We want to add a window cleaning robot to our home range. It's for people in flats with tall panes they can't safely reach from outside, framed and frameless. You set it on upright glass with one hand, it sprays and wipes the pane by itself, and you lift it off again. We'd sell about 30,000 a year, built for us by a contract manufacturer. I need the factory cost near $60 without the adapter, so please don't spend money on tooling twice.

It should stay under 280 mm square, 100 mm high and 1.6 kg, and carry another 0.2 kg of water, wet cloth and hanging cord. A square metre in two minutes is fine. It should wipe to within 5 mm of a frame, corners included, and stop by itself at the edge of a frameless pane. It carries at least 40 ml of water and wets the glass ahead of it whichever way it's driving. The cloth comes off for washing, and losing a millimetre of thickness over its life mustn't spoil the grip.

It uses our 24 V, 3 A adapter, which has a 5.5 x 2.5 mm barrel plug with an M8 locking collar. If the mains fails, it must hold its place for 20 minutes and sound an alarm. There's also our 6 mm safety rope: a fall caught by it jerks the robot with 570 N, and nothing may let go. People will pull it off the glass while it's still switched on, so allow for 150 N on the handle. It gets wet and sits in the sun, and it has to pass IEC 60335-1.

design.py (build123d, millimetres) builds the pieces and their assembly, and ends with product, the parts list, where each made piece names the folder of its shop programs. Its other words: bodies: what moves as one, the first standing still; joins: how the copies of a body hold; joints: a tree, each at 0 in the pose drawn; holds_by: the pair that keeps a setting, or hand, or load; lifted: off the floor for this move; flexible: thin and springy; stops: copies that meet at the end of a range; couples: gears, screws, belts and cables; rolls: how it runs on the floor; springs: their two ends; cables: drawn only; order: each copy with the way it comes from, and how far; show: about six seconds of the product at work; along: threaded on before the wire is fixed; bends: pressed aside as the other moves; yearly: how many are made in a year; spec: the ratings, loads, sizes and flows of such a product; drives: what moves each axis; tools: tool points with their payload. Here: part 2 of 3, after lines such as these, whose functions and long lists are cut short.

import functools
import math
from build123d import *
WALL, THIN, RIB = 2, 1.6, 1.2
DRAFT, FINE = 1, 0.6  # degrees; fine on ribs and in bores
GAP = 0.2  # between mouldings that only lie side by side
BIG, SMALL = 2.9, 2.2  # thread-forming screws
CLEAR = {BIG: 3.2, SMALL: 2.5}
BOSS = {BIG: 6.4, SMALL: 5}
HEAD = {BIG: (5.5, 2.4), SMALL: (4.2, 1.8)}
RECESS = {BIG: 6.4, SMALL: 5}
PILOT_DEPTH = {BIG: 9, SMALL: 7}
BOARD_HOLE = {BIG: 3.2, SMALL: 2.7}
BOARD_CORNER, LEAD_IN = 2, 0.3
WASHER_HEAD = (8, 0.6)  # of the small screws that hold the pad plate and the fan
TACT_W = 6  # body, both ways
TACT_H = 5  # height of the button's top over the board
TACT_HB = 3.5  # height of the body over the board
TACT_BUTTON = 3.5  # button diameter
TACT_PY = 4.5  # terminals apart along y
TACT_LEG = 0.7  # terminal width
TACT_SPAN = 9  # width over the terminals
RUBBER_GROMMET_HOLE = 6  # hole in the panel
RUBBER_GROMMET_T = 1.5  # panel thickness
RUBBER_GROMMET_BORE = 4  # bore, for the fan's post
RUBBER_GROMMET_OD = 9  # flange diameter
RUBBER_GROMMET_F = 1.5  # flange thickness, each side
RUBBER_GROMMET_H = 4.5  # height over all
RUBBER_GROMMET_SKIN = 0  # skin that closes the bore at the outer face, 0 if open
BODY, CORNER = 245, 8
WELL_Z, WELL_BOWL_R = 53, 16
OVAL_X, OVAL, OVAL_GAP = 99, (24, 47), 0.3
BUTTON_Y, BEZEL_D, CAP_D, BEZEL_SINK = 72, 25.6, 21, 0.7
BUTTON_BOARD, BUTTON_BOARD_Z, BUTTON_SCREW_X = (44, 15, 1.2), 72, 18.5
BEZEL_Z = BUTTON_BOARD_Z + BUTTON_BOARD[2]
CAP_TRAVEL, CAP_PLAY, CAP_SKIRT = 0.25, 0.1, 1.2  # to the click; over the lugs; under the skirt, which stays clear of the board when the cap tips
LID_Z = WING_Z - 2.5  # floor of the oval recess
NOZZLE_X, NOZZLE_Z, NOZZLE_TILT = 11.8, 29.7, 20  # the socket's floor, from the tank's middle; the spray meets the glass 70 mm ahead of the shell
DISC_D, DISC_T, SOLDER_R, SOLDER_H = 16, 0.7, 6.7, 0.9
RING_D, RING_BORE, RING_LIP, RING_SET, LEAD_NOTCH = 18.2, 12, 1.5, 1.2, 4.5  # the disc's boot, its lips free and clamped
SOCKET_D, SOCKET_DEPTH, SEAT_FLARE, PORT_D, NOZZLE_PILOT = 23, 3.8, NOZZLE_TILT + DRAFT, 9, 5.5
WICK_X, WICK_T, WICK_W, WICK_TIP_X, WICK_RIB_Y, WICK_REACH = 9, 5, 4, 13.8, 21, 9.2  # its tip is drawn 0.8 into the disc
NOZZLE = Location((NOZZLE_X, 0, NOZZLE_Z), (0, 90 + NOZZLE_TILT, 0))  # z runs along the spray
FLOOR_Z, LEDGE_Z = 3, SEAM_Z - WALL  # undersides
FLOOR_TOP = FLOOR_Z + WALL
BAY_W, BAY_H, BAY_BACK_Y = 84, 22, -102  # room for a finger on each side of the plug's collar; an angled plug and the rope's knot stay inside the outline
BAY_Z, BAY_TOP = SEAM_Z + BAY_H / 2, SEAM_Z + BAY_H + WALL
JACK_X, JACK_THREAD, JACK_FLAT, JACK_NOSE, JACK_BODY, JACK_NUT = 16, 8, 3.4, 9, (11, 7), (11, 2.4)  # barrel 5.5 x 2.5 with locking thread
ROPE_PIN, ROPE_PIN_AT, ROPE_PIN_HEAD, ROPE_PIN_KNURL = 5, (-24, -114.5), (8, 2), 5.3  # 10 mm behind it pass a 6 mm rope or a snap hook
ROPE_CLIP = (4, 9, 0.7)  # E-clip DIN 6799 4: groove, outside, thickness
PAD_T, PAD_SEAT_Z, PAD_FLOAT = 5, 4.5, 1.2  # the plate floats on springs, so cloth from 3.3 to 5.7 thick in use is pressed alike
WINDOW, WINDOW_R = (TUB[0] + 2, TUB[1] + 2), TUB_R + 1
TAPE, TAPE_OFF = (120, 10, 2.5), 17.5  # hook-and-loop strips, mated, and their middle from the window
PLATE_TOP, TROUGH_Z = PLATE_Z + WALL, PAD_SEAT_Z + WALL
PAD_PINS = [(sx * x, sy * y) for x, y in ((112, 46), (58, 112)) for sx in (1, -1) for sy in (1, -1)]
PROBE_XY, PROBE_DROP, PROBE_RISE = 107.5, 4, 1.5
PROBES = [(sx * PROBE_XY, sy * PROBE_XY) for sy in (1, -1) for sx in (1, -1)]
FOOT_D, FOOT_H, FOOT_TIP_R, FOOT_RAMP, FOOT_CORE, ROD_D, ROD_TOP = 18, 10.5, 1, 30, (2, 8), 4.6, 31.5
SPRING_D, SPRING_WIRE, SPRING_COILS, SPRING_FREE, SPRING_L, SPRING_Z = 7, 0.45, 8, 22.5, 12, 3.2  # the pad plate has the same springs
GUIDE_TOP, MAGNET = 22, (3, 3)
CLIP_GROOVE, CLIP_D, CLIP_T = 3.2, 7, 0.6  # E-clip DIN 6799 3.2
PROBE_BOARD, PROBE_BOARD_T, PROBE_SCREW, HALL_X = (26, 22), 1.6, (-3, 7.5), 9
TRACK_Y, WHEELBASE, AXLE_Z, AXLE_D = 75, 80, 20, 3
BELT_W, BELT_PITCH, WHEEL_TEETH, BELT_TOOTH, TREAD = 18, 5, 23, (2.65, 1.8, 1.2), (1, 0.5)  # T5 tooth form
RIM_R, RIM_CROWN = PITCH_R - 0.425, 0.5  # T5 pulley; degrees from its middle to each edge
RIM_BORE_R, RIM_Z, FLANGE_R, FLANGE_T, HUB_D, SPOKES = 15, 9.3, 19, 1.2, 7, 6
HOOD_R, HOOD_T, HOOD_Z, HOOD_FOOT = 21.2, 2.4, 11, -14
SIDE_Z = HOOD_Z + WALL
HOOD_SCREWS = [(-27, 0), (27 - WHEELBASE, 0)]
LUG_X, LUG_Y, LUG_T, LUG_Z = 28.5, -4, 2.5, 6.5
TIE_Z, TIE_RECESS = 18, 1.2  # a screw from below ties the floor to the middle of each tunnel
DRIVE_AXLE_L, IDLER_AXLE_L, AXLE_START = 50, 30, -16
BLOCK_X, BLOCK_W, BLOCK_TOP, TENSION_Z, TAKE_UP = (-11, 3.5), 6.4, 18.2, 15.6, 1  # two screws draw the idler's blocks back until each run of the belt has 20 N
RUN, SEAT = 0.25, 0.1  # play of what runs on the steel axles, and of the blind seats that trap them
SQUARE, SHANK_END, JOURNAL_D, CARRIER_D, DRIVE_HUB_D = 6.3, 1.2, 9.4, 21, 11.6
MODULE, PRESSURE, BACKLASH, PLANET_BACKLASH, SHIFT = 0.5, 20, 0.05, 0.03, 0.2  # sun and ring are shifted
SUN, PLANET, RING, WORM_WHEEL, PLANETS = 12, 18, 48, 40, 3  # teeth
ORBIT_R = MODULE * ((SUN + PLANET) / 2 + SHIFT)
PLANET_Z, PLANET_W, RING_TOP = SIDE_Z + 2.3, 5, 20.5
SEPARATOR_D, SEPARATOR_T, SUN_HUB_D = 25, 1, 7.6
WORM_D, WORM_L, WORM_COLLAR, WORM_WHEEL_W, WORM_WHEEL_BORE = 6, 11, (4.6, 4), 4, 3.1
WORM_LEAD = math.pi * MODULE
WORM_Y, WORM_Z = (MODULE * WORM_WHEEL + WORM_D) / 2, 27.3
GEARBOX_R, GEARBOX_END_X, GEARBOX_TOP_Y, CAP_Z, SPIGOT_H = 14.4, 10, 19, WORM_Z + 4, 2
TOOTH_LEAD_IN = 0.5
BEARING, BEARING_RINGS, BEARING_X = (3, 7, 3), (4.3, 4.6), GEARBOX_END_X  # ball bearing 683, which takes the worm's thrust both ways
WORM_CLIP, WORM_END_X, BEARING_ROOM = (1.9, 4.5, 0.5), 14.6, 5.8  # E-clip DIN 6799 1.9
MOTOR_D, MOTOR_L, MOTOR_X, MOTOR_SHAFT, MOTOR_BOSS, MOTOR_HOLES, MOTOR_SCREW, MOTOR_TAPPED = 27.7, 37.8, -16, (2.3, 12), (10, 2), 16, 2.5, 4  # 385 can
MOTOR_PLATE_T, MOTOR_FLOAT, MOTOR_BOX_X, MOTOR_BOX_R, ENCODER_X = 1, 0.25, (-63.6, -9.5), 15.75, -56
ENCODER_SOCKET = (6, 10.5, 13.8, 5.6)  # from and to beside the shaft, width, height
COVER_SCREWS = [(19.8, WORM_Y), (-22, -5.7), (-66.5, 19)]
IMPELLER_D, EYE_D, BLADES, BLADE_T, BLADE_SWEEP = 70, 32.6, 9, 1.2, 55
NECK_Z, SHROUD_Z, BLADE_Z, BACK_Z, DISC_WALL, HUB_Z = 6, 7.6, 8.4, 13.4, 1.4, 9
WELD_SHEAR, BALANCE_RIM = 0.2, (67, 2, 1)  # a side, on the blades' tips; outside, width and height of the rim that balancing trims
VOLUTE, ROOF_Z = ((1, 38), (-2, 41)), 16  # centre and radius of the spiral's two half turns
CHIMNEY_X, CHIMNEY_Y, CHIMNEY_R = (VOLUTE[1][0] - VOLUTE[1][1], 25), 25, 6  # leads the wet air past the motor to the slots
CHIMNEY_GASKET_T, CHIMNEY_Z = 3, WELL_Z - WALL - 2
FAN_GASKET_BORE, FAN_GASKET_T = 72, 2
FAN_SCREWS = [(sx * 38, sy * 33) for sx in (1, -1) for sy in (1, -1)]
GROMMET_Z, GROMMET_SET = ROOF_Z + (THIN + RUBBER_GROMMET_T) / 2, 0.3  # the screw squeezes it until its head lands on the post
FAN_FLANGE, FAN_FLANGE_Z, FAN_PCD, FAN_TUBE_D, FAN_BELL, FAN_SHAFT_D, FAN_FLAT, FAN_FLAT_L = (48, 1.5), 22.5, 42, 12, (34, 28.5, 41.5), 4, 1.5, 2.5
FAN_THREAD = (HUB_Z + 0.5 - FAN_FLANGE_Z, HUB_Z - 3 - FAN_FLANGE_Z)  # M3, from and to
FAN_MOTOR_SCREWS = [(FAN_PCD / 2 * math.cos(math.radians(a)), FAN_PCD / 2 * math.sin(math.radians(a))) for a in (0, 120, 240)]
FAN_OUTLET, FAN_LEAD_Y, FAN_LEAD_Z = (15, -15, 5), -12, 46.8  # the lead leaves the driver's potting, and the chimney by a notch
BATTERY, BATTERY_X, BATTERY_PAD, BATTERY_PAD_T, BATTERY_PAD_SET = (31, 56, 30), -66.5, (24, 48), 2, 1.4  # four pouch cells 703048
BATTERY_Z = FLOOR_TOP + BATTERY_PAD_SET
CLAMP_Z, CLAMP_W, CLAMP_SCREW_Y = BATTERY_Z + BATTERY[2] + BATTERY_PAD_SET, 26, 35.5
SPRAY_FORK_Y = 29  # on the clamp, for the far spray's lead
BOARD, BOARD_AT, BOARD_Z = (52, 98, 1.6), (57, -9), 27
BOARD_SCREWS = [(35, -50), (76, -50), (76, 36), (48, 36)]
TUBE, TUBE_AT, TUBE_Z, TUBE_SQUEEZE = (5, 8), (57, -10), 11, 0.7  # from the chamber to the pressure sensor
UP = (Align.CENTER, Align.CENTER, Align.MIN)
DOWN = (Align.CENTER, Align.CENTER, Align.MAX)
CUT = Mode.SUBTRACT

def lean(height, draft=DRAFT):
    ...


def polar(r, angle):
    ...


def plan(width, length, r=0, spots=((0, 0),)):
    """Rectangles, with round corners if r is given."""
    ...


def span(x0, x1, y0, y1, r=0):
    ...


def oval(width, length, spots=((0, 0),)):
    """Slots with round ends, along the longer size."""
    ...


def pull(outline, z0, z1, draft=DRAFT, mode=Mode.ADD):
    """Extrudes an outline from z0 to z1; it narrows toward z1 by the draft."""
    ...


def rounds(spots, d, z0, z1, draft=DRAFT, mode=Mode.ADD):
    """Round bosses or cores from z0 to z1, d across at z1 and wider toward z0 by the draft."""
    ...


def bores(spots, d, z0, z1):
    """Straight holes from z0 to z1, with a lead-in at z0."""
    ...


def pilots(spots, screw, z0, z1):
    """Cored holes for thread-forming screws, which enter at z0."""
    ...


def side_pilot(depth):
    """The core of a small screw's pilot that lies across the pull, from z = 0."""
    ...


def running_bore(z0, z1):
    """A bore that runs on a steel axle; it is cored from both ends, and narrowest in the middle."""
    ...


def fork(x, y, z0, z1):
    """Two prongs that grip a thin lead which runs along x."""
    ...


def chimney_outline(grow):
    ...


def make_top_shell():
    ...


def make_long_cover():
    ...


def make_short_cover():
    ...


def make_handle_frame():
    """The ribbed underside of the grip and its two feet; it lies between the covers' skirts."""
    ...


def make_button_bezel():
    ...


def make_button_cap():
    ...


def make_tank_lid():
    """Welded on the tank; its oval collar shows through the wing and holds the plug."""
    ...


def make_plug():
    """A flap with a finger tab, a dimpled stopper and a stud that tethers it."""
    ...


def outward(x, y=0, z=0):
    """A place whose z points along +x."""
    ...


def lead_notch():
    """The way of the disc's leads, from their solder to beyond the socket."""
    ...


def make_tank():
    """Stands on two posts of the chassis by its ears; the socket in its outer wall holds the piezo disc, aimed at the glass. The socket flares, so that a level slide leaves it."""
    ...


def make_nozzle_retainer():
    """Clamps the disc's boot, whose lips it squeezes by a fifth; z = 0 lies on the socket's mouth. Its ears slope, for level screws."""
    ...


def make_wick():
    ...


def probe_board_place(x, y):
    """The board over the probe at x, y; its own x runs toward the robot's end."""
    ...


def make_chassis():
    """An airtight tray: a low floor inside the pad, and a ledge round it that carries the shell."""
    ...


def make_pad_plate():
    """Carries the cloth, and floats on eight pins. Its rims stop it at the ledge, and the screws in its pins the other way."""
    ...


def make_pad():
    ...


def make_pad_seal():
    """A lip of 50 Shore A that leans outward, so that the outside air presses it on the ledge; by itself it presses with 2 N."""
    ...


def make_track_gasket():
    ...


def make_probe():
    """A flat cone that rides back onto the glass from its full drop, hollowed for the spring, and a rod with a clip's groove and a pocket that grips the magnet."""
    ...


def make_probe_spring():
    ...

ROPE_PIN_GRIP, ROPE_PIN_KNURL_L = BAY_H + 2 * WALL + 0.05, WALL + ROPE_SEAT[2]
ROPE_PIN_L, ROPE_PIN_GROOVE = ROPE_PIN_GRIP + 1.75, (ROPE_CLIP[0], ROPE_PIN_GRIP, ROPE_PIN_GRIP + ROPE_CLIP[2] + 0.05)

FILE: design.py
def make_rope_pin():
    """The rope is tied round it; it is grooved for an E-clip DIN 6799 4."""
    groove, start, end = ROPE_PIN_GROOVE
    with BuildPart() as pin:
        Cylinder(ROPE_PIN_HEAD[0] / 2, ROPE_PIN_HEAD[1], align=UP)
        fillet(pin.edges().group_by(Axis.Z)[-1], 0.5)
        Cylinder(ROPE_PIN_KNURL / 2, ROPE_PIN_KNURL_L, align=DOWN)  # knurled, so that the pin doesn't rattle
        Cylinder(ROPE_PIN / 2, ROPE_PIN_L, align=DOWN)
        chamfer(pin.edges().group_by(Axis.Z)[0], 0.3)
        rounds([(0, 0)], ROPE_PIN + 1, -start, -end, 0, CUT)
        rounds([(0, 0)], groove, -start, -end, 0)
    return pin.part


def make_battery_pad():
    with BuildPart() as pad:
        pull(plan(*BATTERY_PAD, 2), 0, BATTERY_PAD_T, 0)
    return pad.part


def make_battery_clamp():
    ends = [(0, s * CLAMP_SCREW_Y) for s in (1, -1)]
    with BuildPart() as clamp:
        pull(plan(CLAMP_W, 2 * CLAMP_SCREW_Y + 9, 5), 0, WALL)
        pull(plan(RIB + 0.2, 2 * CLAMP_SCREW_Y, spots=[(s * 7, 0) for s in (1, -1)]), WALL, WALL + 3.5)
        fork(0, SPRAY_FORK_Y, WALL, WALL + 7)
        rounds(ends, CLEAR[BIG], 0, WALL, 0, CUT)
    return clamp.part


# ---------------------------------------------------------------- track module

def gear_outline(teeth, shift=0, backlash=BACKLASH, root=None, tip=None, turn=0):
    """Involute teeth, the first one at the angle turn."""
    pitch, alpha = MODULE * teeth / 2, math.radians(PRESSURE)
    base = pitch * math.cos(alpha)
    root, tip = root or pitch + MODULE * (shift - 1.25), tip or pitch + MODULE * (shift + 1)
    involute = lambda a: math.tan(a) - a
    thickness = MODULE * (math.pi / 2 + 2 * shift * math.tan(alpha)) - backlash
    half = lambda r: math.degrees(thickness / 2 / pitch + involute(alpha) - involute(math.acos(min(base / r, 1))))
    low, step = max(root, base), 360 / teeth
    with BuildSketch() as outline:
        with BuildLine():
            for k in range(teeth):
                at = turn + k * step
                for s in (1, -1):
                    ThreePointArc(*[polar(r, at + s * half(r)) for r in (low, 0.6 * low + 0.4 * tip, tip)])
                    if low > root:
                        Line(polar(root, at + s * half(low)), polar(low, at + s * half(low)))
                Line(polar(tip, at - half(tip)), polar(tip, at + half(tip)))
                Line(polar(root, at + half(low)), polar(root, at + step - half(low)))
        make_face()
    return outline.sketch


IDLER = Location((-WHEELBASE, 0, 0))


def hood_outline(r, foot=HOOD_FOOT):
    """The tunnel over both wheels, r from their axles and open toward the glass."""
    with BuildSketch() as outline:
        with Locations((-WHEELBASE / 2, foot)):
            Rectangle(WHEELBASE + 2 * r, r - foot, align=(Align.CENTER, Align.MIN))
        fillet(outline.vertices().group_by(Axis.Y)[-1], r)
    return outline.sketch


def lug_outline():
    return plan(WHEELBASE + 2 * LUG_X + 8, LUG_T, spots=[(-WHEELBASE / 2, LUG_Y + LUG_T / 2)])


def gear_room(wall):
    """Plan of the room for worm wheel and worm, grown by a wall."""
    r = GEARBOX_R - THIN + wall
    with BuildSketch() as outline:
        Circle(r)
        add(span(MOTOR_BOX_X[1] - THIN - 1, GEARBOX_END_X - THIN + wall, 0, GEARBOX_TOP_Y - THIN + wall))
        add(span(-2 * r, 2 * r, -2 * r, HOOD_FOOT + 0.15), mode=CUT)
    return outline.sketch


def motor_room(wall):
    r = MOTOR_BOX_R - THIN + wall
    return span(MOTOR_BOX_X[0] + THIN - wall, MOTOR_BOX_X[1] - THIN + wall, WORM_Y - r, WORM_Y + r, 0.4 + wall)


def bearing_house():
    r = BEARING[1] / 2 + THIN
    return span(BEARING_X - THIN - 1, WORM_END_X + 0.6 + THIN, WORM_Y - r, WORM_Y + r, 0.6)


def bearing_room():
    """Half of it lies in the shell and half in the cover; its shoulders touch the outer ring only."""
    with BuildPart() as room:
        rounds([(0, 0)], BEARING_ROOM, 0, WORM_END_X + 0.6, 0)
        rounds([(0, 0)], BEARING[1] + 0.02, BEARING_X - 0.02, BEARING_X + BEARING[2] + 0.02, 0)
    return room.part.moved(along_worm(0))


def block_outline(grow=0, travel=0):
    return span(BLOCK_X[0] - travel - grow, BLOCK_X[1] + travel + grow, -BLOCK_W / 2 - grow, BLOCK_W / 2 + grow, 0.6 + grow)


def cover_ears():
    """Three ears, each drawn out to the gearbox's wall."""
    (x0, y0), (x1, y1), (x2, y2) = COVER_SCREWS
    d = BOSS[SMALL] + 0.2
    with BuildSketch() as outline:
        add(oval(d + 2.4, d, [(x0 - 1.2, y0), (x2 + 1.2, y2)]))
        add(oval(d, d + 2.4, [(x1, y1 + 1.2)]))
    return outline.sketch


def half_hood(side_outline):
    """A side plate at z = HOOD_Z with half of the tunnel and of its two lugs, and a shut pocket in which the idler's block slides."""
    with BuildPart() as half:
        pull(side_outline, HOOD_Z, SIDE_Z, 0)
        pull(block_outline(THIN + 0.1, TAKE_UP).moved(IDLER), SIDE_Z, BLOCK_TOP + 0.1 + THIN, FINE)
        pull(block_outline(0.08, TAKE_UP).moved(IDLER), HOOD_Z, BLOCK_TOP + 0.1, FINE, CUT)
        with Locations(IDLER * outward(BLOCK_X[0], 0, TENSION_Z)):
            Cylinder(CLEAR[SMALL] / 2, TAKE_UP + WALL, align=DOWN, mode=CUT)
        pull(hood_outline(HOOD_R + HOOD_T) + lug_outline(), HOOD_Z, 0, FINE)
        pull(hood_outline(HOOD_R + lean(HOOD_Z), HOOD_FOOT - 2), 0, HOOD_Z, DRAFT, CUT)
        with BuildSketch(Plane.XZ.offset(-LUG_Y + 1)):
            with Locations((LUG_X, LUG_Z), (-WHEELBASE - LUG_X, LUG_Z)):
                Circle(CLEAR[BIG] / 2)
        extrude(amount=-LUG_T - 2, mode=CUT)
    return half.part


def make_outer_track_shell():
    middle = HOOD_R + HOOD_T / 2
    with BuildPart() as shell:
        add(mirror(half_hood(hood_outline(HOOD_R + HOOD_T) + lug_outline()), Plane.XY, mode=Mode.PRIVATE))
        pull(hood_outline(middle - 0.1, HOOD_FOOT + 0.5) - hood_outline(HOOD_R + 0.25, HOOD_FOOT - 2), 0, 1.2)  # tongue
        rounds(HOOD_SCREWS, RECESS[BIG] + 2 * THIN, -HOOD_Z, 0)
        rounds(HOOD_SCREWS, RECESS[BIG], -SIDE_Z, -WALL, DRAFT, CUT)
        rounds(HOOD_SCREWS, CLEAR[BIG], -WALL, 0, 0, CUT)
        rounds([(0, 0)], HUB_D, -SIDE_Z, AXLE_START - THIN)
        bores([(0, 0)], AXLE_D + SEAT, -HOOD_Z, AXLE_START)
    return shell.part


def make_axle_block():
    """Carries one end of the idler's axle; a screw through the pocket's end draws it back, and so tensions the belt."""
    with BuildPart() as block:
        pull(block_outline(), HOOD_Z, BLOCK_TOP, FINE)
        chamfer(block.edges().group_by(Axis.Z)[-1], LEAD_IN)
        bores([(0, 0)], AXLE_D + SEAT, HOOD_Z, IDLER_AXLE_L / 2 + 0.15)
        with Locations(outward(BLOCK_X[0], 0, TENSION_Z)):
            add(side_pilot(PILOT_DEPTH[SMALL] + TAKE_UP), mode=CUT)
    return block.part


def along_worm(x):
    """A place on the worm's axis, with z toward the worm."""
    return outward(x, WORM_Y, WORM_Z)


def make_inner_track_shell():
    """The other half of the tunnel; its back holds the ring gear, the worm's room and bearing, the motor's cradle and the boss that the floor is tied to."""
    box = [gear_room(THIN), motor_room(THIN), bearing_house(), cover_ears()]
    ring_tip, ring_root, flare = *(MODULE * (RING / 2 + SHIFT + k) for k in (-0.8, 1.15)), lean(RING_TOP - SIDE_Z, 0.5)
    plate_x, tie_x, tie_top = MOTOR_X + MOTOR_PLATE_T + MOTOR_FLOAT, -WHEELBASE / 2, WORM_Y - MOTOR_BOX_R
    with BuildPart() as cradle:
        pull(plan(RIB + 0.3, 2 * MOTOR_BOX_R - 2, spots=[(MOTOR_X - MOTOR_L + 9, WORM_Y)]), SIDE_Z, WORM_Z - 4, FINE)
        pull(plan(RIB + 0.3, 2 * MOTOR_BOX_R - 2, spots=[(MOTOR_X - MOTOR_FLOAT - 0.75, WORM_Y)]), SIDE_Z, RING_TOP, FINE)  # the motor plate floats between
        pull(span(plate_x, plate_x + 1.5, WORM_Y + 7, WORM_Y + MOTOR_BOX_R - 1), SIDE_Z, RING_TOP, FINE)  # these two ribs
        with Locations(along_worm(MOTOR_X)):
            Cylinder(MOTOR_D / 2 + 0.05, MOTOR_L, align=DOWN, mode=CUT)
    with BuildPart() as ring:  # its teeth have half a degree of draft
        loft([gear_outline(RING, SHIFT, -BACKLASH - k * flare, ring_tip + (k - 0.5) * flare / 2, ring_root + k * flare / 2, 180 / RING).moved(Location((0, 0, z))) for k, z in ((-0.4, SIDE_Z), (1.8, RING_TOP))], ruled=True)
    with BuildPart() as shell:
        add(half_hood(hood_outline(HOOD_R + HOOD_T) + lug_outline() + box))
        pull(hood_outline(HOOD_R + HOOD_T / 2, HOOD_FOOT - 2), 0, 1.4, 0, CUT)  # rebate
        rounds(HOOD_SCREWS, BOSS[BIG], HOOD_Z, 0)
        pilots(HOOD_SCREWS, BIG, 0, HOOD_Z)
        for outline in box:
            pull(outline, SIDE_Z, WORM_Z, FINE)
        pull(gear_room(0) + motor_room(0), WORM_Z, SIDE_Z, FINE, CUT)
        rounds([(0, 0)], 2 * -HOOD_FOOT - 0.8, SIDE_Z, RING_TOP, FINE)
        add(ring.part, mode=CUT)
        add(cradle.part)
        bores([(0, 0)], JOURNAL_D + GAP, SIDE_Z, HOOD_Z)
        pilots(COVER_SCREWS, SMALL, WORM_Z, SIDE_Z)
        add(bearing_room(), mode=CUT)
        pull(span(BEARING_X + 0.2, WORM_END_X + 0.4, WORM_Y - 1.9, WORM_Y + 1.9), WORM_Z, SIDE_Z, FINE, CUT)  # cored under the bearing
        pull(span(tie_x - BOSS[SMALL] / 2 - 0.1, tie_x + BOSS[SMALL] / 2 + 0.1, HOOD_FOOT, tie_top + 0.5), SIDE_Z, TIE_Z + BOSS[SMALL] / 2, FINE)
        pull(span(tie_x - 1.1, tie_x + 1.1, HOOD_FOOT + THIN, tie_top), HOOD_Z, TIE_Z - BOSS[SMALL] / 2, DRAFT, CUT)
        with Locations(Location((tie_x, HOOD_FOOT, TIE_Z), (-90, 0, 0))):
            add(side_pilot(PILOT_DEPTH[SMALL] + 2), mode=CUT)
    return shell.part


def motor_tube(wall):
    """The cover's round back over the motor, or with no wall the room under it."""
    with BuildPart() as tube:
        pull(span(MOTOR_BOX_X[0] + THIN - wall, MOTOR_BOX_X[1] - THIN + wall, -WORM_Y, 3 * WORM_Y), WORM_Z, WORM_Z + MOTOR_D)
        with Locations(along_worm(0)):
            Cylinder(MOTOR_BOX_R - 0.15 if wall else MOTOR_D / 2 + 0.1, BODY, mode=Mode.INTERSECT)
    return tube.part


def make_motor_cover():
    """A spigot centres it, and with it the axle's seat, in the gearbox; the worm's bearing clocks it."""
    shaft_end, bore = AXLE_START + DRIVE_AXLE_L, GEARBOX_R - THIN
    with BuildSketch() as spigot:
        Circle(bore + 0.02)
        Circle(bore - RIB, mode=CUT)
        add(span(-GEARBOX_R, GEARBOX_R, -2.5, GEARBOX_R) - span(GEARBOX_END_X - 1, GEARBOX_R, -2.5, 6.5), mode=CUT)
    with BuildPart() as cover:
        for outline in (gear_room(THIN - 0.1), bearing_house()):
            pull(outline, WORM_Z, CAP_Z + THIN)
        add(motor_tube(THIN))
        pull(cover_ears(), WORM_Z, WORM_Z + THIN, 0)
        pull(gear_room(0), WORM_Z, CAP_Z, DRAFT, CUT)
        add(motor_tube(0), mode=CUT)
        pull(spigot.sketch, CAP_Z, WORM_Z - SPIGOT_H, FINE)
        chamfer(cover.edges().group_by(Axis.Z)[0], LEAD_IN)
        rounds([(0, 0)], HUB_D, CAP_Z, CAP_Z - 1, 0)  # the worm wheel runs against it
        rounds([(0, 0)], HUB_D - 1, CAP_Z + THIN, shaft_end + 1.8)
        bores([(0, 0)], AXLE_D + SEAT, CAP_Z - 1, shaft_end + 0.3)
        rounds(COVER_SCREWS, CLEAR[SMALL], WORM_Z, WORM_Z + THIN, 0, CUT)
        pull(span(MOTOR_BOX_X[0] - 2, ENCODER_X - 2, WORM_Y - 7.7, WORM_Y + 7.7, 1), WORM_Z + MOTOR_D, WORM_Z + ENCODER_SOCKET[0] - 0.6, DRAFT, CUT)  # window for the motor's plug
        add(bearing_room(), mode=CUT)
    return cover.part


def make_motor_plate():
    """Screwed to the motor's face; its square end stands in a slot and takes the torque."""
    with BuildPart() as plate:
        with BuildSketch() as outline:
            Rectangle(MOTOR_D, MOTOR_D)
            fillet(outline.vertices().group_by(Axis.X)[-1], 1)
            fillet(outline.vertices().group_by(Axis.X)[0], MOTOR_D / 2 - 0.2)
            Circle(MOTOR_BOSS[0] / 2 + 0.05, mode=CUT)
            with Locations((MOTOR_HOLES / 2, 0), (-MOTOR_HOLES / 2, 0)):
                Circle(MOTOR_SCREW / 2 + 0.1, mode=CUT)
        extrude(amount=MOTOR_PLATE_T)
    return plate.part


WORM_TIP_R, WORM_ROOT_R = WORM_D / 2 + MODULE, WORM_D / 2 - 1.25 * MODULE
WORM_GROOVE = WORM_LEAD / 2 - 2.5 * MODULE * math.tan(math.radians(PRESSURE))  # width at the root
WORM_BORE, WORM_CHAMFER = MOTOR_SHAFT[0] - 0.02, 0.7
WORM_DRILL, WORM_FLOOR = (2.1, 1), -MOTOR_X - MOTOR_SHAFT[1]  # the shaft is pressed in until it stands on the step to the drilled hole
WORM_SHOULDER, WORM_CLIP_W = BEARING_RINGS[0] - 0.1, 0.6


def make_worm():
    """One start, right hand; the groove passes +x at z = 0. The motor's shaft enters from +z, and the bearing sits on the other end."""
    mouth = WORM_GROOVE / 2 + (WORM_TIP_R + 0.1 - WORM_ROOT_R) * math.tan(math.radians(PRESSURE))
    clip_z, mouth_z = -BEARING_X - BEARING[2], WORM_L / 2 + WORM_COLLAR[1]
    with BuildPart() as groove:
        with BuildSketch(Plane.XZ):
            Polygon((WORM_ROOT_R, -WORM_GROOVE / 2), (WORM_TIP_R + 0.1, -mouth), (WORM_TIP_R + 0.1, mouth), (WORM_ROOT_R, WORM_GROOVE / 2), align=None)
        with BuildLine():
            Helix(WORM_LEAD, WORM_LEAD, WORM_D / 2)
        sweep(is_frenet=True)
    with BuildPart() as worm:
        Cylinder(WORM_TIP_R, WORM_L, rotation=(0, 0, 45))
        chamfer(worm.edges().filter_by(GeomType.CIRCLE), WORM_CHAMFER)
        turns = math.ceil(WORM_L / 2 / WORM_LEAD + 0.5)
        for k in range(-turns, turns):
            with Locations((0, 0, k * WORM_LEAD)):
                add(groove.part, mode=CUT)
        rounds([(0, 0)], WORM_SHOULDER, -WORM_L / 2, -BEARING_X, 0)
        rounds([(0, 0)], BEARING[0], -BEARING_X, clip_z, 0)
        rounds([(0, 0)], WORM_CLIP[0], clip_z, clip_z - WORM_CLIP_W, 0)
        rounds([(0, 0)], BEARING[0], clip_z - WORM_CLIP_W, -WORM_END_X, 0)
        chamfer(worm.edges().group_by(Axis.Z)[0], LEAD_IN)
        rounds([(0, 0)], WORM_COLLAR[0], WORM_L / 2, mouth_z, 0)
        bores([(0, 0)], WORM_BORE, mouth_z, WORM_FLOOR)
        rounds([(0, 0)], WORM_DRILL[0], WORM_FLOOR, WORM_FLOOR - WORM_DRILL[1], 0, CUT)
    return worm.part


LEAD_ANGLE = math.degrees(math.atan(WORM_LEAD / math.pi / WORM_D))
SUN_END, WORM_HUB_END = PLANET_Z + 0.1 - WORM_Z, CAP_Z - 1.15 - WORM_Z


def pinion(teeth, shift, backlash, z0, z1, ends):
    """Straight teeth from z0 up to z1, their tips chamfered at the ends named, so that they find their way into mesh."""
    with BuildPart() as gear:
        rounds([(0, 0)], MODULE * (teeth + 2 * shift + 2) + 0.1, z0, z1, 0)
        chamfer([e for e in gear.edges().filter_by(GeomType.CIRCLE) if min(abs(e.center().Z - z) for z in ends) < 0.01], TOOTH_LEAD_IN + 0.05)
        pull(gear_outline(teeth, shift, backlash), z0, z1, 0, Mode.INTERSECT)
    return gear.part


def worm_wheel_on(rim, bore=WORM_WHEEL_BORE):
    """Web, hub and sun gear inside a rim; z = 0 is the worm's plane. The bore is reamed."""
    half, hub_z = WORM_WHEEL_W / 2, RING_TOP + 0.1 - WORM_Z
    with BuildPart() as wheel:
        add(rim)
        rounds([(0, 0)], MODULE * WORM_WHEEL - 4.4, half, -0.2, DRAFT, CUT)
        rounds([(0, 0)], SUN_HUB_D + 6.8, -half, hub_z + SEPARATOR_T + 0.1, 0)  # ring that keeps the separator down
        rounds([(0, 0)], SUN_HUB_D + 4.4, -half, hub_z, 0, CUT)
        rounds([(0, 0)], SUN_HUB_D - 0.1, -half, hub_z)
        rounds([(0, 0)], SUN_HUB_D - 0.6, -half, WORM_HUB_END)
        add(pinion(SUN, SHIFT, BACKLASH, SUN_END, hub_z, [SUN_END]))
        bores([(0, 0)], bore, SUN_END, WORM_HUB_END)
    return wheel.part


def make_worm_wheel():
    """Its teeth are helical at the worm's lead angle."""
    half = WORM_WHEEL_W / 2
    twist = math.degrees(lean(half, LEAD_ANGLE) / (MODULE * WORM_WHEEL / 2))
    with BuildPart() as teeth:
        loft([gear_outline(WORM_WHEEL, turn=s * twist).moved(Location((0, 0, s * half))) for s in (-1, 1)], ruled=True)
    return worm_wheel_on(teeth.part)


def make_planet():
    with BuildPart() as planet:
        add(pinion(PLANET, 0, PLANET_BACKLASH, 0, PLANET_W, [0, PLANET_W]))
        bores([(0, 0)], AXLE_D + RUN, 0, PLANET_W)
    return planet.part


def make_separator():
    with BuildPart() as separator:
        Cylinder(SEPARATOR_D / 2, SEPARATOR_T, align=UP)
        Cylinder(SUN_HUB_D / 2 + 0.1, SEPARATOR_T, align=UP, mode=CUT)
    return separator.part


PLANET_ANGLES = [90 + 360 * k / PLANETS for k in range(PLANETS)]


def make_carrier():
    """Three pins for the planets, a journal, and a square shank that enters the drive wheel."""
    disc_z, pins = SIDE_Z + 0.15, [polar(ORBIT_R, a) for a in PLANET_ANGLES]
    with BuildPart() as carrier:
        rounds([(0, 0)], CARRIER_D, disc_z, PLANET_Z - 0.1, 0)
        rounds(pins, AXLE_D - 0.6, PLANET_Z + PLANET_W - 0.3, PLANET_Z + PLANET_W, 45)
        rounds(pins, AXLE_D, PLANET_Z - 0.1, PLANET_Z + PLANET_W - 0.3, 0)
        rounds([(0, 0)], JOURNAL_D, disc_z, HOOD_Z - 0.1, 0)
        pull(plan(SQUARE, SQUARE, 0.6), HOOD_Z - 0.1, SHANK_END, FINE)
        chamfer(carrier.edges().group_by(Axis.Z)[0], LEAD_IN)
        running_bore(PLANET_Z - 0.1, SHANK_END)
    return carrier.part


def belt_tooth(play=0):
    """One tooth below the land at y = 0."""
    root, tip, depth = BELT_TOOTH
    flare = (root - tip) / 2 / depth * 0.5
    with BuildSketch() as tooth:
        Polygon((-tip / 2 - play, -depth - play), (tip / 2 + play, -depth - play), (root / 2 + play + flare, 0.5), (-root / 2 - play - flare, 0.5), align=None)
    return tooth.sketch


def wheel(hub_d):
    """A crowned, toothed rim on a spoked web."""
    hub_z = HOOD_Z - GAP
    with BuildSketch() as grooves:
        with PolarLocations(RIM_R, WHEEL_TEETH, 90):
            add(belt_tooth(0.25), rotation=-90)
    with BuildSketch() as spokes:
        with PolarLocations((RIM_BORE_R + hub_d / 2) / 2, SPOKES):
            Rectangle(RIM_BORE_R - hub_d / 2 + 2, RIB)
    with BuildPart() as part:
        for s in (1, -1):
            rounds([(0, 0)], 2 * (RIM_R - lean(RIM_Z, RIM_CROWN)), 0, s * RIM_Z, RIM_CROWN)
            pull(grooves.sketch, s * RIM_Z, 0, RIM_CROWN, CUT)
            rounds([(0, 0)], 2 * RIM_BORE_R - 1, s * (RIM_Z - 2.2), s, DRAFT, CUT)
            rounds([(0, 0)], 2 * RIM_BORE_R, s * RIM_Z, s * (RIM_Z - 2.2), 0, CUT)  # seat of a wheel cover
        pull(spokes.sketch, -1, -6, FINE)
        rounds([(0, 0)], HUB_D - 0.4, -1, -hub_z)
        rounds([(0, 0)], hub_d, 1, hub_z)
        running_bore(-hub_z, hub_z)
    return part.part


def make_idler():
    with BuildPart() as idler:
        add(wheel(HUB_D))
    return idler.part


def make_drive_wheel():
    with BuildPart() as drive:
        add(wheel(HUB_D))
        rounds([(0, 0)], DRIVE_HUB_D, 1, HOOD_Z - GAP)
        pull(plan(SQUARE + 0.08, SQUARE + 0.08, 0.5), HOOD_Z - GAP, 1, FINE, CUT)
    return drive.part


def make_wheel_cover():
    """Pressed into each side of the rim; it is the wheel's flange."""
    with BuildPart() as cover:
        rounds([(0, 0)], 2 * FLANGE_R, 0, FLANGE_T, 0)
        rounds([(0, 0)], 2 * RIM_BORE_R + 0.1, 0, -2, 0)
        chamfer(cover.edges().group_by(Axis.Z)[0], LEAD_IN)
        rounds([(0, 0)], 2 * RIM_BORE_R - 2.6, 0, -2, 0, CUT)
        rounds([(0, 0)], DRIVE_HUB_D + 1, 0, FLANGE_T, 0, CUT)
    return cover.part


def belt_places(r):
    """One place for each tooth, r from the axles, with y pointing outward."""
    turn, places = WHEEL_TEETH * BELT_PITCH / 2, []
    for k in range(round((2 * turn + 2 * WHEELBASE) / BELT_PITCH)):
        back, s = divmod(k * BELT_PITCH, turn + WHEELBASE)
        angle, run = 90 - 180 * min(s / turn, 1), max(s - turn, 0)
        x, y = polar(r, angle)
        places.append(Location((run - x - WHEELBASE, -y), angle + 90) if back else Location((x - run, y), angle - 90))
    return places


def make_belt():
    """A corded T5 belt; the rubber tread on its back has cross grooves."""
    with BuildPart() as belt:
        with BuildSketch(Plane.XY.offset(-BELT_W / 2)):
            with Locations((-WHEELBASE / 2, 0)):
                SlotCenterToCenter(WHEELBASE, 2 * AXLE_Z)
                SlotCenterToCenter(WHEELBASE, 2 * RIM_R, mode=CUT)
            with Locations(*belt_places(RIM_R)):
                add(belt_tooth())
            with Locations(*belt_places(AXLE_Z)):
                Rectangle(TREAD[0], 2 * TREAD[1], mode=CUT)
        extrude(amount=BELT_W)
    return belt.part


# ---------------------------------------------------------------- fan

def blade_outlines(thickness):
    """Backward-curved blades for a fan that turns clockwise seen from above, the way that tightens its nut."""
    inner, outer = EYE_D / 2 + 2.4, IMPELLER_D / 2 - 1.8
    with BuildSketch() as blade:
        with BuildLine() as spine:
            ThreePointArc(polar(inner, 0), polar((inner + outer) / 2, 0.58 * BLADE_SWEEP), polar(outer, BLADE_SWEEP))
        SlotArc(spine.wire(), thickness)
    with BuildSketch() as blades:
        with PolarLocations(0, BLADES):
            add(blade.sketch)
    return blades.sketch


def shaft_flat(d, flat):
    with BuildSketch() as outline:
        Circle(d / 2)
        add(span(flat, d, -d, d), mode=CUT)
    return outline.sketch

def make_impeller():
    top = BACK_Z + DISC_WALL
    with BuildPart() as impeller:
        rounds([(0, 0)], IMPELLER_D, BACK_Z, top, 0)
        pull(blade_outlines(BLADE_T + 2 * lean(BACK_Z - BLADE_Z)), BACK_Z, BLADE_Z)
        rounds([(0, 0)], FAN_SHAFT_D + 3.4, BACK_Z, HUB_Z, 6)
        bores([(0, 0)], FAN_SHAFT_D + 0.04, top, HUB_Z + FAN_FLAT_L)
        pull(shaft_flat(FAN_SHAFT_D + 0.04, FAN_FLAT), HUB_Z, HUB_Z + FAN_FLAT_L, 0, CUT)
    return impeller.part


def make_impeller_shroud():
    """Its grooves are narrower than the blades, which shear into them as they are welded. The rim underneath is stock for balancing."""
    top, (rim_d, rim_w, rim_h) = SHROUD_Z + DISC_WALL, BALANCE_RIM
    with BuildPart() as shroud:
        rounds([(0, 0)], IMPELLER_D, SHROUD_Z, top, 0)
        rounds([(0, 0)], rim_d, SHROUD_Z, SHROUD_Z - rim_h, 0)
        rounds([(0, 0)], rim_d - 2 * rim_w, SHROUD_Z, SHROUD_Z - rim_h, 0, CUT)
        rounds([(0, 0)], EYE_D + 2 * RIB, SHROUD_Z, NECK_Z)
        rounds([(0, 0)], EYE_D, top, NECK_Z, DRAFT, CUT)
        pull(blade_outlines(BLADE_T - 2 * WELD_SHEAR), top, BLADE_Z, 0, CUT)
        pull(blade_outlines(BLADE_T + 0.04), top, top - 0.2, 0, CUT)  # leads the blades in
    return shroud.part


def volute_outline(grow):
    """Plan of the spiral: two half turns that widen clockwise, and the outlet after them."""
    (near_x, near_r), (far_x, far_r) = VOLUTE
    back, front, side = far_x - far_r - grow, near_x + near_r + grow, CHIMNEY_Y + grow
    neck = (near_x - math.sqrt((near_r + grow) ** 2 - side ** 2), side)
    with BuildSketch() as outline:
        with BuildLine():
            Polyline((back, 0), (back, side), neck)
            ThreePointArc(neck, (near_x, near_r + grow), (front, 0))
            ThreePointArc((front, 0), (far_x, -far_r - grow), (back, 0))
        make_face()
        fillet(outline.vertices().group_by(Axis.Y)[-1].sort_by(Axis.X)[-1], 3)
        fillet(outline.vertices().group_by(Axis.X)[0].sort_by(Axis.Y)[-1], CHIMNEY_R + grow)
    return outline.sketch


def volute(grow, z0, z1, mode=Mode.ADD):
    """The spiral from z0 to z1; it narrows toward z1 by the draft."""
    loft([volute_outline(g).moved(Location((0, 0, z))) for g, z in ((grow, z0), (grow - lean(z1 - z0), z1))], ruled=True, mode=mode)


def make_fan_housing():
    """A shut spiral under a roof that carries the motor; its one outlet opens into the chimney, so no wet air reaches the boards or the pack."""
    top, foot, (near_x, near_r) = ROOF_Z + THIN, FLOOR_TOP + 0.7 * FAN_GASKET_T, VOLUTE[0]
    with BuildSketch() as tongue:
        with BuildLine() as spine:
            CenterArc((near_x, 0), near_r + THIN / 2, 180, -42)
        SlotArc(spine.wire(), THIN)
    with BuildSketch() as roof:
        add(volute_outline(THIN) + chimney_outline(THIN))
        for x, y in FAN_SCREWS[:2]:
            SlotCenterToCenter(2 * math.hypot(x, y), RUBBER_GROMMET_OD + 2, rotation=math.degrees(math.atan2(y, x)))
        with Locations(*FAN_SCREWS):
            Circle(RUBBER_GROMMET_HOLE / 2, mode=CUT)
    with BuildSketch() as outlet:
        add(volute_outline(-0.5) & chimney_outline(-0.6))
        with Locations((near_x, 0)):
            Circle(near_r + THIN + 0.1, mode=CUT)
    with BuildSketch() as ribs:
        with PolarLocations((near_r + FAN_TUBE_D / 2) / 2 - 2, 6, 30):
            Rectangle(near_r - FAN_TUBE_D / 2 - 5, RIB + 0.1)
        add(chimney_outline(THIN / 2), mode=Mode.INTERSECT)
    with BuildPart() as housing:
        pull(roof.sketch, ROOF_Z, top, 0)
        volute(THIN, ROOF_Z, foot)
        volute(0, foot, ROOF_Z, CUT)
        pull(tongue.sketch, ROOF_Z, foot)
        pull(chimney_outline(THIN), top, CHIMNEY_Z, FINE)
        pull(chimney_outline(0), CHIMNEY_Z, top, FINE, CUT)
        pull(outlet.sketch, ROOF_Z, top, 0, CUT)
        pull(plan(6, 3.6, spots=[(CHIMNEY_X[1], FAN_LEAD_Y)]), CHIMNEY_Z, FAN_LEAD_Z - 1.8, DRAFT, CUT)  # the lead fills this notch
        pull(ribs.sketch, top, top + 3)
        rounds([(0, 0)], FAN_TUBE_D + 3, top, FAN_FLANGE_Z - 0.5)
        rounds([(0, 0)], FAN_TUBE_D + 0.1, FAN_FLANGE_Z - 0.5, ROOF_Z, DRAFT, CUT)
        rounds([(0, 0)], FAN_TUBE_D + 0.2, FAN_FLANGE_Z - 0.5, FAN_FLANGE_Z - 1, 45, CUT)
        rounds(FAN_MOTOR_SCREWS, BOSS[SMALL], top, FAN_FLANGE_Z)
        pilots(FAN_MOTOR_SCREWS, SMALL, FAN_FLANGE_Z, top - 0.6)
    return housing.part


def make_fan_gasket():
    """Seals the spiral's wall to the floor."""
    with BuildPart() as gasket:
        pull(volute_outline(THIN + 1.7), 0, FAN_GASKET_T, 0)
        Cylinder(FAN_GASKET_BORE / 2, FAN_GASKET_T, align=UP, mode=CUT)
    return gasket.part


def make_chimney_gasket():
    with BuildPart() as gasket:
        pull(chimney_outline(2.6) - chimney_outline(-1.4), 0, CHIMNEY_GASKET_T, 0)
    return gasket.part


# ---------------------------------------------------------------- boards

def bare_board(width, length, thickness, holes, screw):
    with BuildPart() as board:
        pull(plan(width, length, BOARD_CORNER), 0, thickness, 0)
        rounds(holes, BOARD_HOLE[screw], 0, thickness, 0, CUT)
    return board.part


BOARD_HOLES = [(x - BOARD_AT[0], y - BOARD_AT[1]) for x, y in BOARD_SCREWS]
BUTTON_BOARD_HOLES = [(s * BUTTON_SCREW_X, 0) for s in (1, -1)]
PROBE_BOARD_HOLES = [(PROBE_SCREW[0], s * PROBE_SCREW[1]) for s in (1, -1)]


def make_main_board():
    return bare_board(*BOARD, BOARD_HOLES, BIG)


def make_button_board():
    return bare_board(*BUTTON_BOARD, BUTTON_BOARD_HOLES, SMALL)


def make_probe_board():
    return bare_board(*PROBE_BOARD, PROBE_BOARD_T, PROBE_BOARD_HOLES, SMALL)


# ---------------------------------------------------------------- bought parts

@functools.cache
def screw(d, length):
    """Pan head with a cross recess; thread-forming sizes have a point."""
    head_d, head_h = HEAD.get(d, (5, 2.1))
    tip, point = (0.1 * d, 0.8 * d) if d in HEAD else (0.38 * d, 0.12 * d)
    with BuildPart() as part:
        with BuildSketch(Plane.XZ):
            Polygon((0, -length), (tip, -length), (d / 2, point - length), (d / 2, 0), (head_d / 2, 0), (head_d / 2, 0.55 * head_h), (0.32 * head_d, head_h), (0, head_h), align=None)
        revolve(axis=Axis.Z)
        pull(plan(0.52 * head_d, 0.12 * head_d) + plan(0.12 * head_d, 0.52 * head_d), head_h, 0.4 * head_h, 0, CUT)
    return part.part


def make_washer_screw():
    """A small thread-forming screw with a wide flange under its head."""
    with BuildPart() as part:
        add(screw(SMALL, 6.5 + WASHER_HEAD[1]).moved(Location((0, 0, WASHER_HEAD[1]))))
        Cylinder(WASHER_HEAD[0] / 2, WASHER_HEAD[1], align=UP)
    return part.part


def sleeve(bore, outside, length, edge=0):
    with BuildPart() as part:
        Cylinder(outside / 2, length, align=UP)
        if edge:
            chamfer(part.edges().filter_by(GeomType.CIRCLE), edge)
        Cylinder(bore / 2, length, align=UP, mode=CUT)
    return part.part


def make_rubber_grommet_grommet():
    with BuildPart() as grommet:
        with Locations((0, 0, RUBBER_GROMMET_F / 2), (0, 0, -RUBBER_GROMMET_T - RUBBER_GROMMET_F / 2)):
            Cylinder(RUBBER_GROMMET_OD / 2, RUBBER_GROMMET_F)
        fillet(grommet.edges(), 0.4 * RUBBER_GROMMET_F)
        with Locations((0, 0, -RUBBER_GROMMET_T / 2)):
            Cylinder(RUBBER_GROMMET_HOLE / 2, RUBBER_GROMMET_T)  # the groove that the panel sits in
        with Locations((0, 0, RUBBER_GROMMET_F - RUBBER_GROMMET_SKIN)):
            Cylinder(RUBBER_GROMMET_BORE / 2, RUBBER_GROMMET_H - RUBBER_GROMMET_SKIN, align=(Align.CENTER, Align.CENTER, Align.MAX), mode=Mode.SUBTRACT)
        rims = grommet.edges().filter_by(GeomType.CIRCLE).filter_by(lambda e: abs(e.radius - RUBBER_GROMMET_BORE / 2) < 0.01).sort_by(Axis.Z)
        fillet(rims[:1] if RUBBER_GROMMET_SKIN else rims, 0.2 * RUBBER_GROMMET_F)
    return grommet.part


def dowel(length):
    with BuildPart() as pin:
        Cylinder(AXLE_D / 2, length, align=UP)
        chamfer(pin.edges().filter_by(GeomType.CIRCLE), 0.3)
    return pin.part


def e_clip(groove, outside, thickness):
    with BuildPart() as clip:
        with BuildSketch():
            Circle(outside / 2)
            Circle(groove / 2, mode=CUT)
            add(span(0, outside, -0.42 * groove, 0.42 * groove), mode=CUT)
        extrude(amount=thickness)
    return clip.part


def nut(thread, flats, height):
    with BuildPart() as part:
        with BuildSketch():
            RegularPolygon(flats / 2, 6, major_radius=False)
            Circle(thread / 2, mode=CUT)
        extrude(amount=height)
    return part.part


def make_track_motor():
    """385 can with its face at z = 0; behind it the encoder board, whose socket points back."""
    back, (near, far, width, height) = ENCODER_X - MOTOR_X, ENCODER_SOCKET
    with BuildPart() as motor:
        Cylinder(MOTOR_D / 2, MOTOR_L, align=DOWN)
        fillet(motor.edges().filter_by(GeomType.CIRCLE), 0.8)
        Cylinder(MOTOR_BOSS[0] / 2, MOTOR_BOSS[1], align=UP)
        rounds([(0, 0)], MOTOR_BOSS[0], -MOTOR_L, back, 0)
        pull(plan(2, 0.5, spots=[(0, 10), (0, -10)]), -MOTOR_L, back, 0)  # terminals
        rounds([(0, 0)], MOTOR_D - 2, back + 1, back, 0)
        pull(span(-far, -near, -width / 2, width / 2), back, back - height, 0)  # socket, JST PH, 6 ways
        rounds([(0, 0)], MOTOR_SHAFT[0] + 0.04, MOTOR_BOSS[1], back, 0, CUT)
        rounds([(MOTOR_HOLES / 2, 0), (-MOTOR_HOLES / 2, 0)], MOTOR_SCREW, 0, -MOTOR_TAPPED, 0, CUT)
    return motor.part


def make_track_rotor():
    """The shaft's rear end stands out, and backs it while the worm is pressed on."""
    back = ENCODER_X - MOTOR_X
    with BuildPart() as rotor:
        rounds([(0, 0)], MOTOR_SHAFT[0], back - 4.8, MOTOR_SHAFT[1], 0)
        rounds([(0, 0)], 10, back - 0.8, back - 3.8, 0)  # the encoder's magnet
    return rotor.part


def make_fan_stator():
    """Flange at z = 0, bearing tube, potted driver with its lead's outlet, and nine wound poles."""
    bell_d, low, high = FAN_BELL[0], FAN_BELL[1] - FAN_FLANGE_Z, FAN_BELL[2] - FAN_FLANGE_Z
    with BuildPart() as stator:
        Cylinder(FAN_FLANGE[0] / 2, FAN_FLANGE[1], align=UP)
        rounds(FAN_MOTOR_SCREWS, CLEAR[SMALL], 0, FAN_FLANGE[1], 0, CUT)
        rounds([(0, 0)], FAN_TUBE_D, ROOF_Z + GAP - FAN_FLANGE_Z, high - 2, 0)
        rounds([(0, 0)], bell_d + 2, FAN_FLANGE[1], low - 1.2, 0)
        rounds([FAN_OUTLET[:2]], 5.4, FAN_FLANGE[1], FAN_OUTLET[2], 0)
        with BuildSketch(Plane.XY.offset(low + 1)):
            with PolarLocations(bell_d / 4 + 0.8, 9):
                RectangleRounded(bell_d / 2 - 8.8, 3.4, 1)
        extrude(amount=high - low - 4)
        rounds([(0, 0)], FAN_SHAFT_D + 0.04, -FAN_FLANGE_Z, high, 0, CUT)
    return stator.part


def make_fan_rotor():
    bell_d, low, high = FAN_BELL[0], FAN_BELL[1] - FAN_FLANGE_Z, FAN_BELL[2] - FAN_FLANGE_Z
    seat = HUB_Z + FAN_FLAT_L + GAP - FAN_FLANGE_Z
    with BuildPart() as rotor:
        rounds([(0, 0)], bell_d, low, high, 0)
        fillet(rotor.edges().group_by(Axis.Z)[-1], 1.5)
        rounds([(0, 0)], bell_d - 6, low, high - 1.5, 0, CUT)
        rounds([polar(9.5, 60 * k) for k in range(6)], 4, high - 1.5, high, 0, CUT)
        rounds([(0, 0)], FAN_SHAFT_D, seat, high, 0)
        rounds([(0, 0)], FAN_SHAFT_D + 3, BACK_Z + DISC_WALL - FAN_FLANGE_Z, ROOF_Z - FAN_FLANGE_Z, 0)  # the nut draws the impeller against this collar
        pull(shaft_flat(FAN_SHAFT_D, FAN_FLAT), seat, FAN_THREAD[0], 0)
        rounds([(0, 0)], 3, *FAN_THREAD, 0)
    return rotor.part


def make_battery():
    with BuildPart() as battery:
        Box(*BATTERY, align=UP)
        fillet(battery.edges(), 2)
    return battery.part


def make_magnet():
    with BuildPart() as magnet:
        Cylinder(MAGNET[0] / 2, MAGNET[1], align=UP)
        chamfer(magnet.edges().filter_by(GeomType.CIRCLE), 0.15)
    return magnet.part


def make_tact_body():
    side = TACT_W / 2
    leg = [(side - 0.3, 1), (side - 0.3, 1.3), (side + 0.7, 1.3), (side + 0.7, 0.3), (TACT_SPAN / 2, 0.3), (TACT_SPAN / 2, 0), (side + 0.4, 0), (side + 0.4, 1)]
    with BuildPart() as body:
        with Locations((0, 0, (TACT_HB - 0.4) / 2)):
            Box(TACT_W, TACT_W, TACT_HB - 0.4)
        with Locations((0, 0, TACT_HB - 0.2)):
            Box(TACT_W - 0.3, TACT_W - 0.3, 0.4)  # the steel cover
        with Locations(*[(s * 0.38 * TACT_W, t * 0.38 * TACT_W, TACT_HB + 0.1) for s in (-1, 1) for t in (-1, 1)]):
            Cylinder(0.07 * TACT_W, 0.2)  # the pegs that rivet it on
        with Locations((0, 0, TACT_HB)):
            Cylinder(TACT_BUTTON / 2 + 0.1, 2 * (0.8 + CAP_TRAVEL), mode=CUT)
        for y in (-TACT_PY / 2, TACT_PY / 2):
            with BuildSketch(Plane.XZ.offset(y)):
                with BuildLine():
                    Polyline(*leg, close=True)
                make_face()
                mirror(about=Plane.YZ)
            extrude(amount=TACT_LEG / 2, both=True)
    return body.part


def make_tact_button():
    with BuildPart() as button:
        with Locations((0, 0, TACT_HB - 0.8)):
            Cylinder(TACT_BUTTON / 2, TACT_H - TACT_HB + 0.8, align=UP)
        chamfer(button.faces().sort_by(Axis.Z)[-1].edges(), 0.15)
    return button.part


def make_jack():
    """Goes in from behind; z = 0 is its shoulder, and the plug's locking collar screws on its nose."""
    with BuildPart() as jack:
        pull(shaft_flat(JACK_THREAD, JACK_FLAT), 0, JACK_NOSE, 0)  # the flat keeps it from turning in the wall
        Cylinder(JACK_BODY[0] / 2, JACK_BODY[1], align=DOWN)
        pull(plan(0.4, 2.2, spots=[(2.5, 0), (-2.5, 0)]), -JACK_BODY[1], -JACK_BODY[1] - 3, 0)
        bores([(0, 0)], 5.7, JACK_NOSE, -1)
        rounds([(0, 0)], 2.45, -1, JACK_NOSE - 1.5, 0)
    return jack.part


def make_piezo_disc():
    with BuildPart() as disc:
        Cylinder(DISC_D / 2, DISC_T, align=UP)
        rounds([(0, 0)], 7.8, DISC_T, 0.2, 0, CUT)  # the perforated foil lies bare inside the ceramic ring
        rounds([(-SOLDER_R, 0.9), (-SOLDER_R, -0.9)], 1, DISC_T, DISC_T + SOLDER_H, 15)
    return disc.part


def make_disc_ring():
    """The disc's boot, a U in section; its dry lip is open where the leads are soldered."""
    with BuildPart() as ring:
        rounds([(0, 0)], RING_D, -RING_LIP, DISC_T + RING_LIP, 0)
        fillet(ring.edges().filter_by(GeomType.CIRCLE), 0.6)
        rounds([(0, 0)], RING_BORE, -RING_LIP, DISC_T + RING_LIP, 0, CUT)
        rounds([(0, 0)], DISC_D, 0, DISC_T, 0, CUT)
        pull(lead_notch(), DISC_T, DISC_T + RING_LIP, 0, CUT)
    return ring.part


def make_sensor_tube():
    with BuildPart() as tube:
        Cylinder(TUBE[1] / 2, BOARD_Z - TUBE_Z + TUBE_SQUEEZE, align=UP)
        Cylinder(TUBE[0] / 2, BOARD_Z - TUBE_Z + TUBE_SQUEEZE, align=UP, mode=CUT)
    return tube.part


def make_pad_tape():
    with BuildPart() as tape:
        Box(*TAPE, align=UP)
    return tape.part


# ---------------------------------------------------------------- assembly

SIDES = (1, -1)
MODULES = ((1, "A", 1), (2, "B", -1))  # number, name and side of the tracks and the tanks
TRACKS = [Rot(0, 0, 90 - 90 * s) * Pos(WHEELBASE / 2, TRACK_Y, AXLE_Z) * Location(Plane.XZ) for s in SIDES]
TANKS = [Rot(0, 0, 90 - 90 * s) * Pos(OVAL_X, 0, 0) for s in SIDES]
NOZZLES = [tank * NOZZLE for tank in TANKS]
BUTTON = Pos(0, BUTTON_Y, BEZEL_Z)
JACK = Location((JACK_X, BAY_BACK_Y + WALL - 0.05, BAY_Z), (90, 0, 0))
FROM_BELOW = Rot(180, 0, 0)
BOTH_SIDES = (Location(), FROM_BELOW)  # of a track: toward the robot's middle, and away from it

if __name__ == "__main__":
    outer_shell, inner_shell, motor_cover, belt = make_outer_track_shell(), make_inner_track_shell(), make_motor_cover(), make_belt()
    drive_wheel, idler, wheel_cover, carrier = make_drive_wheel(), make_idler(), make_wheel_cover(), make_carrier()
    planet, separator, worm_wheel, worm = make_planet(), make_separator(), make_worm_wheel(), make_worm()
    track_motor, track_rotor, motor_plate, track_gasket = make_track_motor(), make_track_rotor(), make_motor_plate(), make_track_gasket()
    drive_axle, idler_axle, axle_block = dowel(DRIVE_AXLE_L), dowel(IDLER_AXLE_L), make_axle_block()
    inner_ring, outer_ring = sleeve(BEARING[0], BEARING_RINGS[0], BEARING[2]), sleeve(BEARING_RINGS[1], BEARING[1], BEARING[2], LEAD_IN)
    tank, tank_lid, plug, wick, retainer = make_tank(), make_tank_lid(), make_plug(), make_wick(), make_nozzle_retainer()
    piezo_disc, disc_ring, pad_tape, battery_pad = make_piezo_disc(), make_disc_ring(), make_pad_tape(), make_battery_pad()
    probe, probe_spring, clip, magnet, probe_board = make_probe(), make_probe_spring(), e_clip(CLIP_GROOVE, CLIP_D, CLIP_T), make_magnet(), make_probe_board()
    big, small, long_small, washer_screw, grommet = screw(BIG, 9.5), screw(SMALL, 6.5), screw(SMALL, 9.5), make_washer_screw(), make_rubber_grommet_grommet()
    assembly = Compound(children=[
        Location() * make_chassis(),  # Chassis-1
        Location() * make_top_shell(),  # Top shell-1
        Location() * make_handle_frame(),  # Handle frame-1
        Location() * make_long_cover(),  # Long cover-1
        Location() * make_short_cover(),  # Short cover-1
        BUTTON * make_button_bezel(),  # Button bezel-1
        BUTTON * make_button_cap(),  # Button cap-1
        Pos(0, BUTTON_Y, BUTTON_BOARD_Z) * make_button_board(),  # Button board-1
        BUTTON * make_tact_body(),  # Button switch-1
        BUTTON * make_tact_button(),  # Button plunger-1
        *[place * tank for place in TANKS],  # Tank
        *[Pos(s * OVAL_X, 0, 0) * tank_lid for s in SIDES],  # Tank lid
        *[Pos(s * OVAL_X, 0, LID_Z) * plug for s in SIDES],  # Plug
        *[place * Pos(0, 0, NOZZLE_Z - WICK_T / 2) * wick for place in TANKS],  # Wick
        *[place * Pos(0, 0, RING_SET) * piezo_disc for place in NOZZLES],  # Piezo disc
        *[place * Pos(0, 0, RING_SET) * disc_ring for place in NOZZLES],  # Disc ring
        *[place * Pos(0, 0, SOCKET_DEPTH) * retainer for place in NOZZLES],  # Nozzle retainer
        *[place * outer_shell for place in TRACKS],  # Outer track shell
        *[place * inner_shell for place in TRACKS],  # Inner track shell
        *[place * motor_cover for place in TRACKS],  # Motor cover
        *[place * belt for place in TRACKS],  # Belt
        *[place * drive_wheel for place in TRACKS],  # Drive wheel
        *[place * IDLER * idler for place in TRACKS],  # Idler
        *[place * Pos(x, 0, 0) * side * Pos(0, 0, RIM_Z) * wheel_cover for place in TRACKS for side in BOTH_SIDES for x in (0, -WHEELBASE)],  # Wheel cover
        *[place * Pos(0, 0, AXLE_START) * drive_axle for place in TRACKS],  # Drive axle
        *[place * IDLER * Pos(0, 0, -IDLER_AXLE_L / 2) * idler_axle for place in TRACKS],  # Idler axle
        *[place * IDLER * side * axle_block for place in TRACKS for side in BOTH_SIDES],  # Axle block
        *[place * carrier for place in TRACKS],  # Carrier
        *[place * Pos(*polar(ORBIT_R, a), PLANET_Z) * Rot(0, 0, a + 180 / PLANET) * planet for place in TRACKS for a in PLANET_ANGLES],  # Planet
        *[place * Pos(0, 0, RING_TOP) * separator for place in TRACKS],  # Separator
        *[place * Pos(0, 0, WORM_Z) * worm_wheel for place in TRACKS],  # Worm wheel
        *[place * along_worm(0) * Rot(0, 0, -90) * FROM_BELOW * worm for place in TRACKS],  # Worm
        *[place * along_worm(BEARING_X) * outer_ring for place in TRACKS],  # Worm bearing
        *[place * along_worm(BEARING_X) * inner_ring for place in TRACKS],  # Worm bearing ring
        *[place * along_worm(BEARING_X + BEARING[2] + 0.02) * e_clip(*WORM_CLIP) for place in TRACKS],  # Worm clip
        *[place * along_worm(MOTOR_X) * track_motor for place in TRACKS],  # Track motor
        *[place * along_worm(MOTOR_X) * track_rotor for place in TRACKS],  # Track rotor
        *[place * along_worm(MOTOR_X) * motor_plate for place in TRACKS],  # Motor plate
        *[Pos(0, s * TRACK_Y, FLOOR_TOP) * track_gasket for s in SIDES],  # Track gasket
        Pos(0, 0, FLOOR_TOP) * make_fan_gasket(),  # Fan gasket-1
        Location() * make_fan_housing(),  # Fan housing-1
        *[Pos(x, y, GROMMET_Z) * grommet for x, y in FAN_SCREWS],  # Fan grommet
        Pos(0, 0, WELL_Z - WALL - CHIMNEY_GASKET_T) * make_chimney_gasket(),  # Chimney gasket-1
        Pos(0, 0, FAN_FLANGE_Z) * make_fan_stator(),  # Fan motor-1
        Pos(0, 0, FAN_FLANGE_Z) * make_fan_rotor(),  # Fan rotor-1
        Location() * make_impeller(),  # Impeller-1
        Location() * make_impeller_shroud(),  # Impeller shroud-1
        Pos(0, 0, HUB_Z) * FROM_BELOW * nut(3, 5.5, 2.4),  # Impeller nut-1
        *[Pos(x, y, 0) * probe for x, y in PROBES],  # Probe
        *[Pos(x, y, SPRING_Z) * probe_spring for x, y in PROBES],  # Probe spring
        *[Pos(x, y, GUIDE_TOP + PROBE_DROP) * Rot(0, 0, 90 - math.copysign(90, x)) * clip for x, y in PROBES],  # Probe clip
        *[probe_board_place(x, y) * probe_board for x, y in PROBES],  # Probe board
        *[Pos(x, y, ROD_TOP - MAGNET[1]) * magnet for x, y in PROBES],  # Probe magnet
        Pos(*BOARD_AT, BOARD_Z) * make_main_board(),  # Main board-1
        Pos(*TUBE_AT, TUBE_Z) * make_sensor_tube(),  # Sensor tube-1
        Pos(BATTERY_X, 0, BATTERY_Z) * make_battery(),  # Battery-1
        *[Pos(BATTERY_X, 0, z) * battery_pad for z in (FLOOR_TOP, CLAMP_Z - BATTERY_PAD_T)],  # Battery pad
        Pos(BATTERY_X, 0, CLAMP_Z) * make_battery_clamp(),  # Battery clamp-1
        JACK * make_jack(),  # Supply socket-1
        JACK * Pos(0, 0, WALL - 0.05) * nut(JACK_THREAD, *JACK_NUT),  # Socket nut-1
        Pos(*ROPE_PIN_AT, BAY_TOP) * make_rope_pin(),  # Rope pin-1
        Pos(*ROPE_PIN_AT, LEDGE_Z - ROPE_CLIP[2] - 0.07) * Rot(0, 0, 90) * e_clip(*ROPE_CLIP),  # Rope pin clip-1
        Pos(0, 0, TROUGH_Z) * make_pad_seal(),  # Pad seal-1
        *[Pos(x, y, PLATE_TOP) * probe_spring for x, y in PAD_PINS],  # Pad spring
        Location() * make_pad_plate(),  # Pad plate-1
        *[Rot(0, 0, 90 * k) * Pos(0, WINDOW[1 - k % 2] / 2 + TAPE_OFF, PAD_SEAT_Z) * pad_tape for k in range(4)],  # Pad tape
        Location() * make_pad(),  # Pad-1
        *[place * Pos(x, y, -WALL) * FROM_BELOW * big for place in TRACKS for x, y in HOOD_SCREWS],  # Track shell screw
        *[place * along_worm(MOTOR_X + MOTOR_PLATE_T) * Pos(s * MOTOR_HOLES / 2, 0, 0) * screw(MOTOR_SCREW, 4) for place in TRACKS for s in SIDES],  # Motor screw
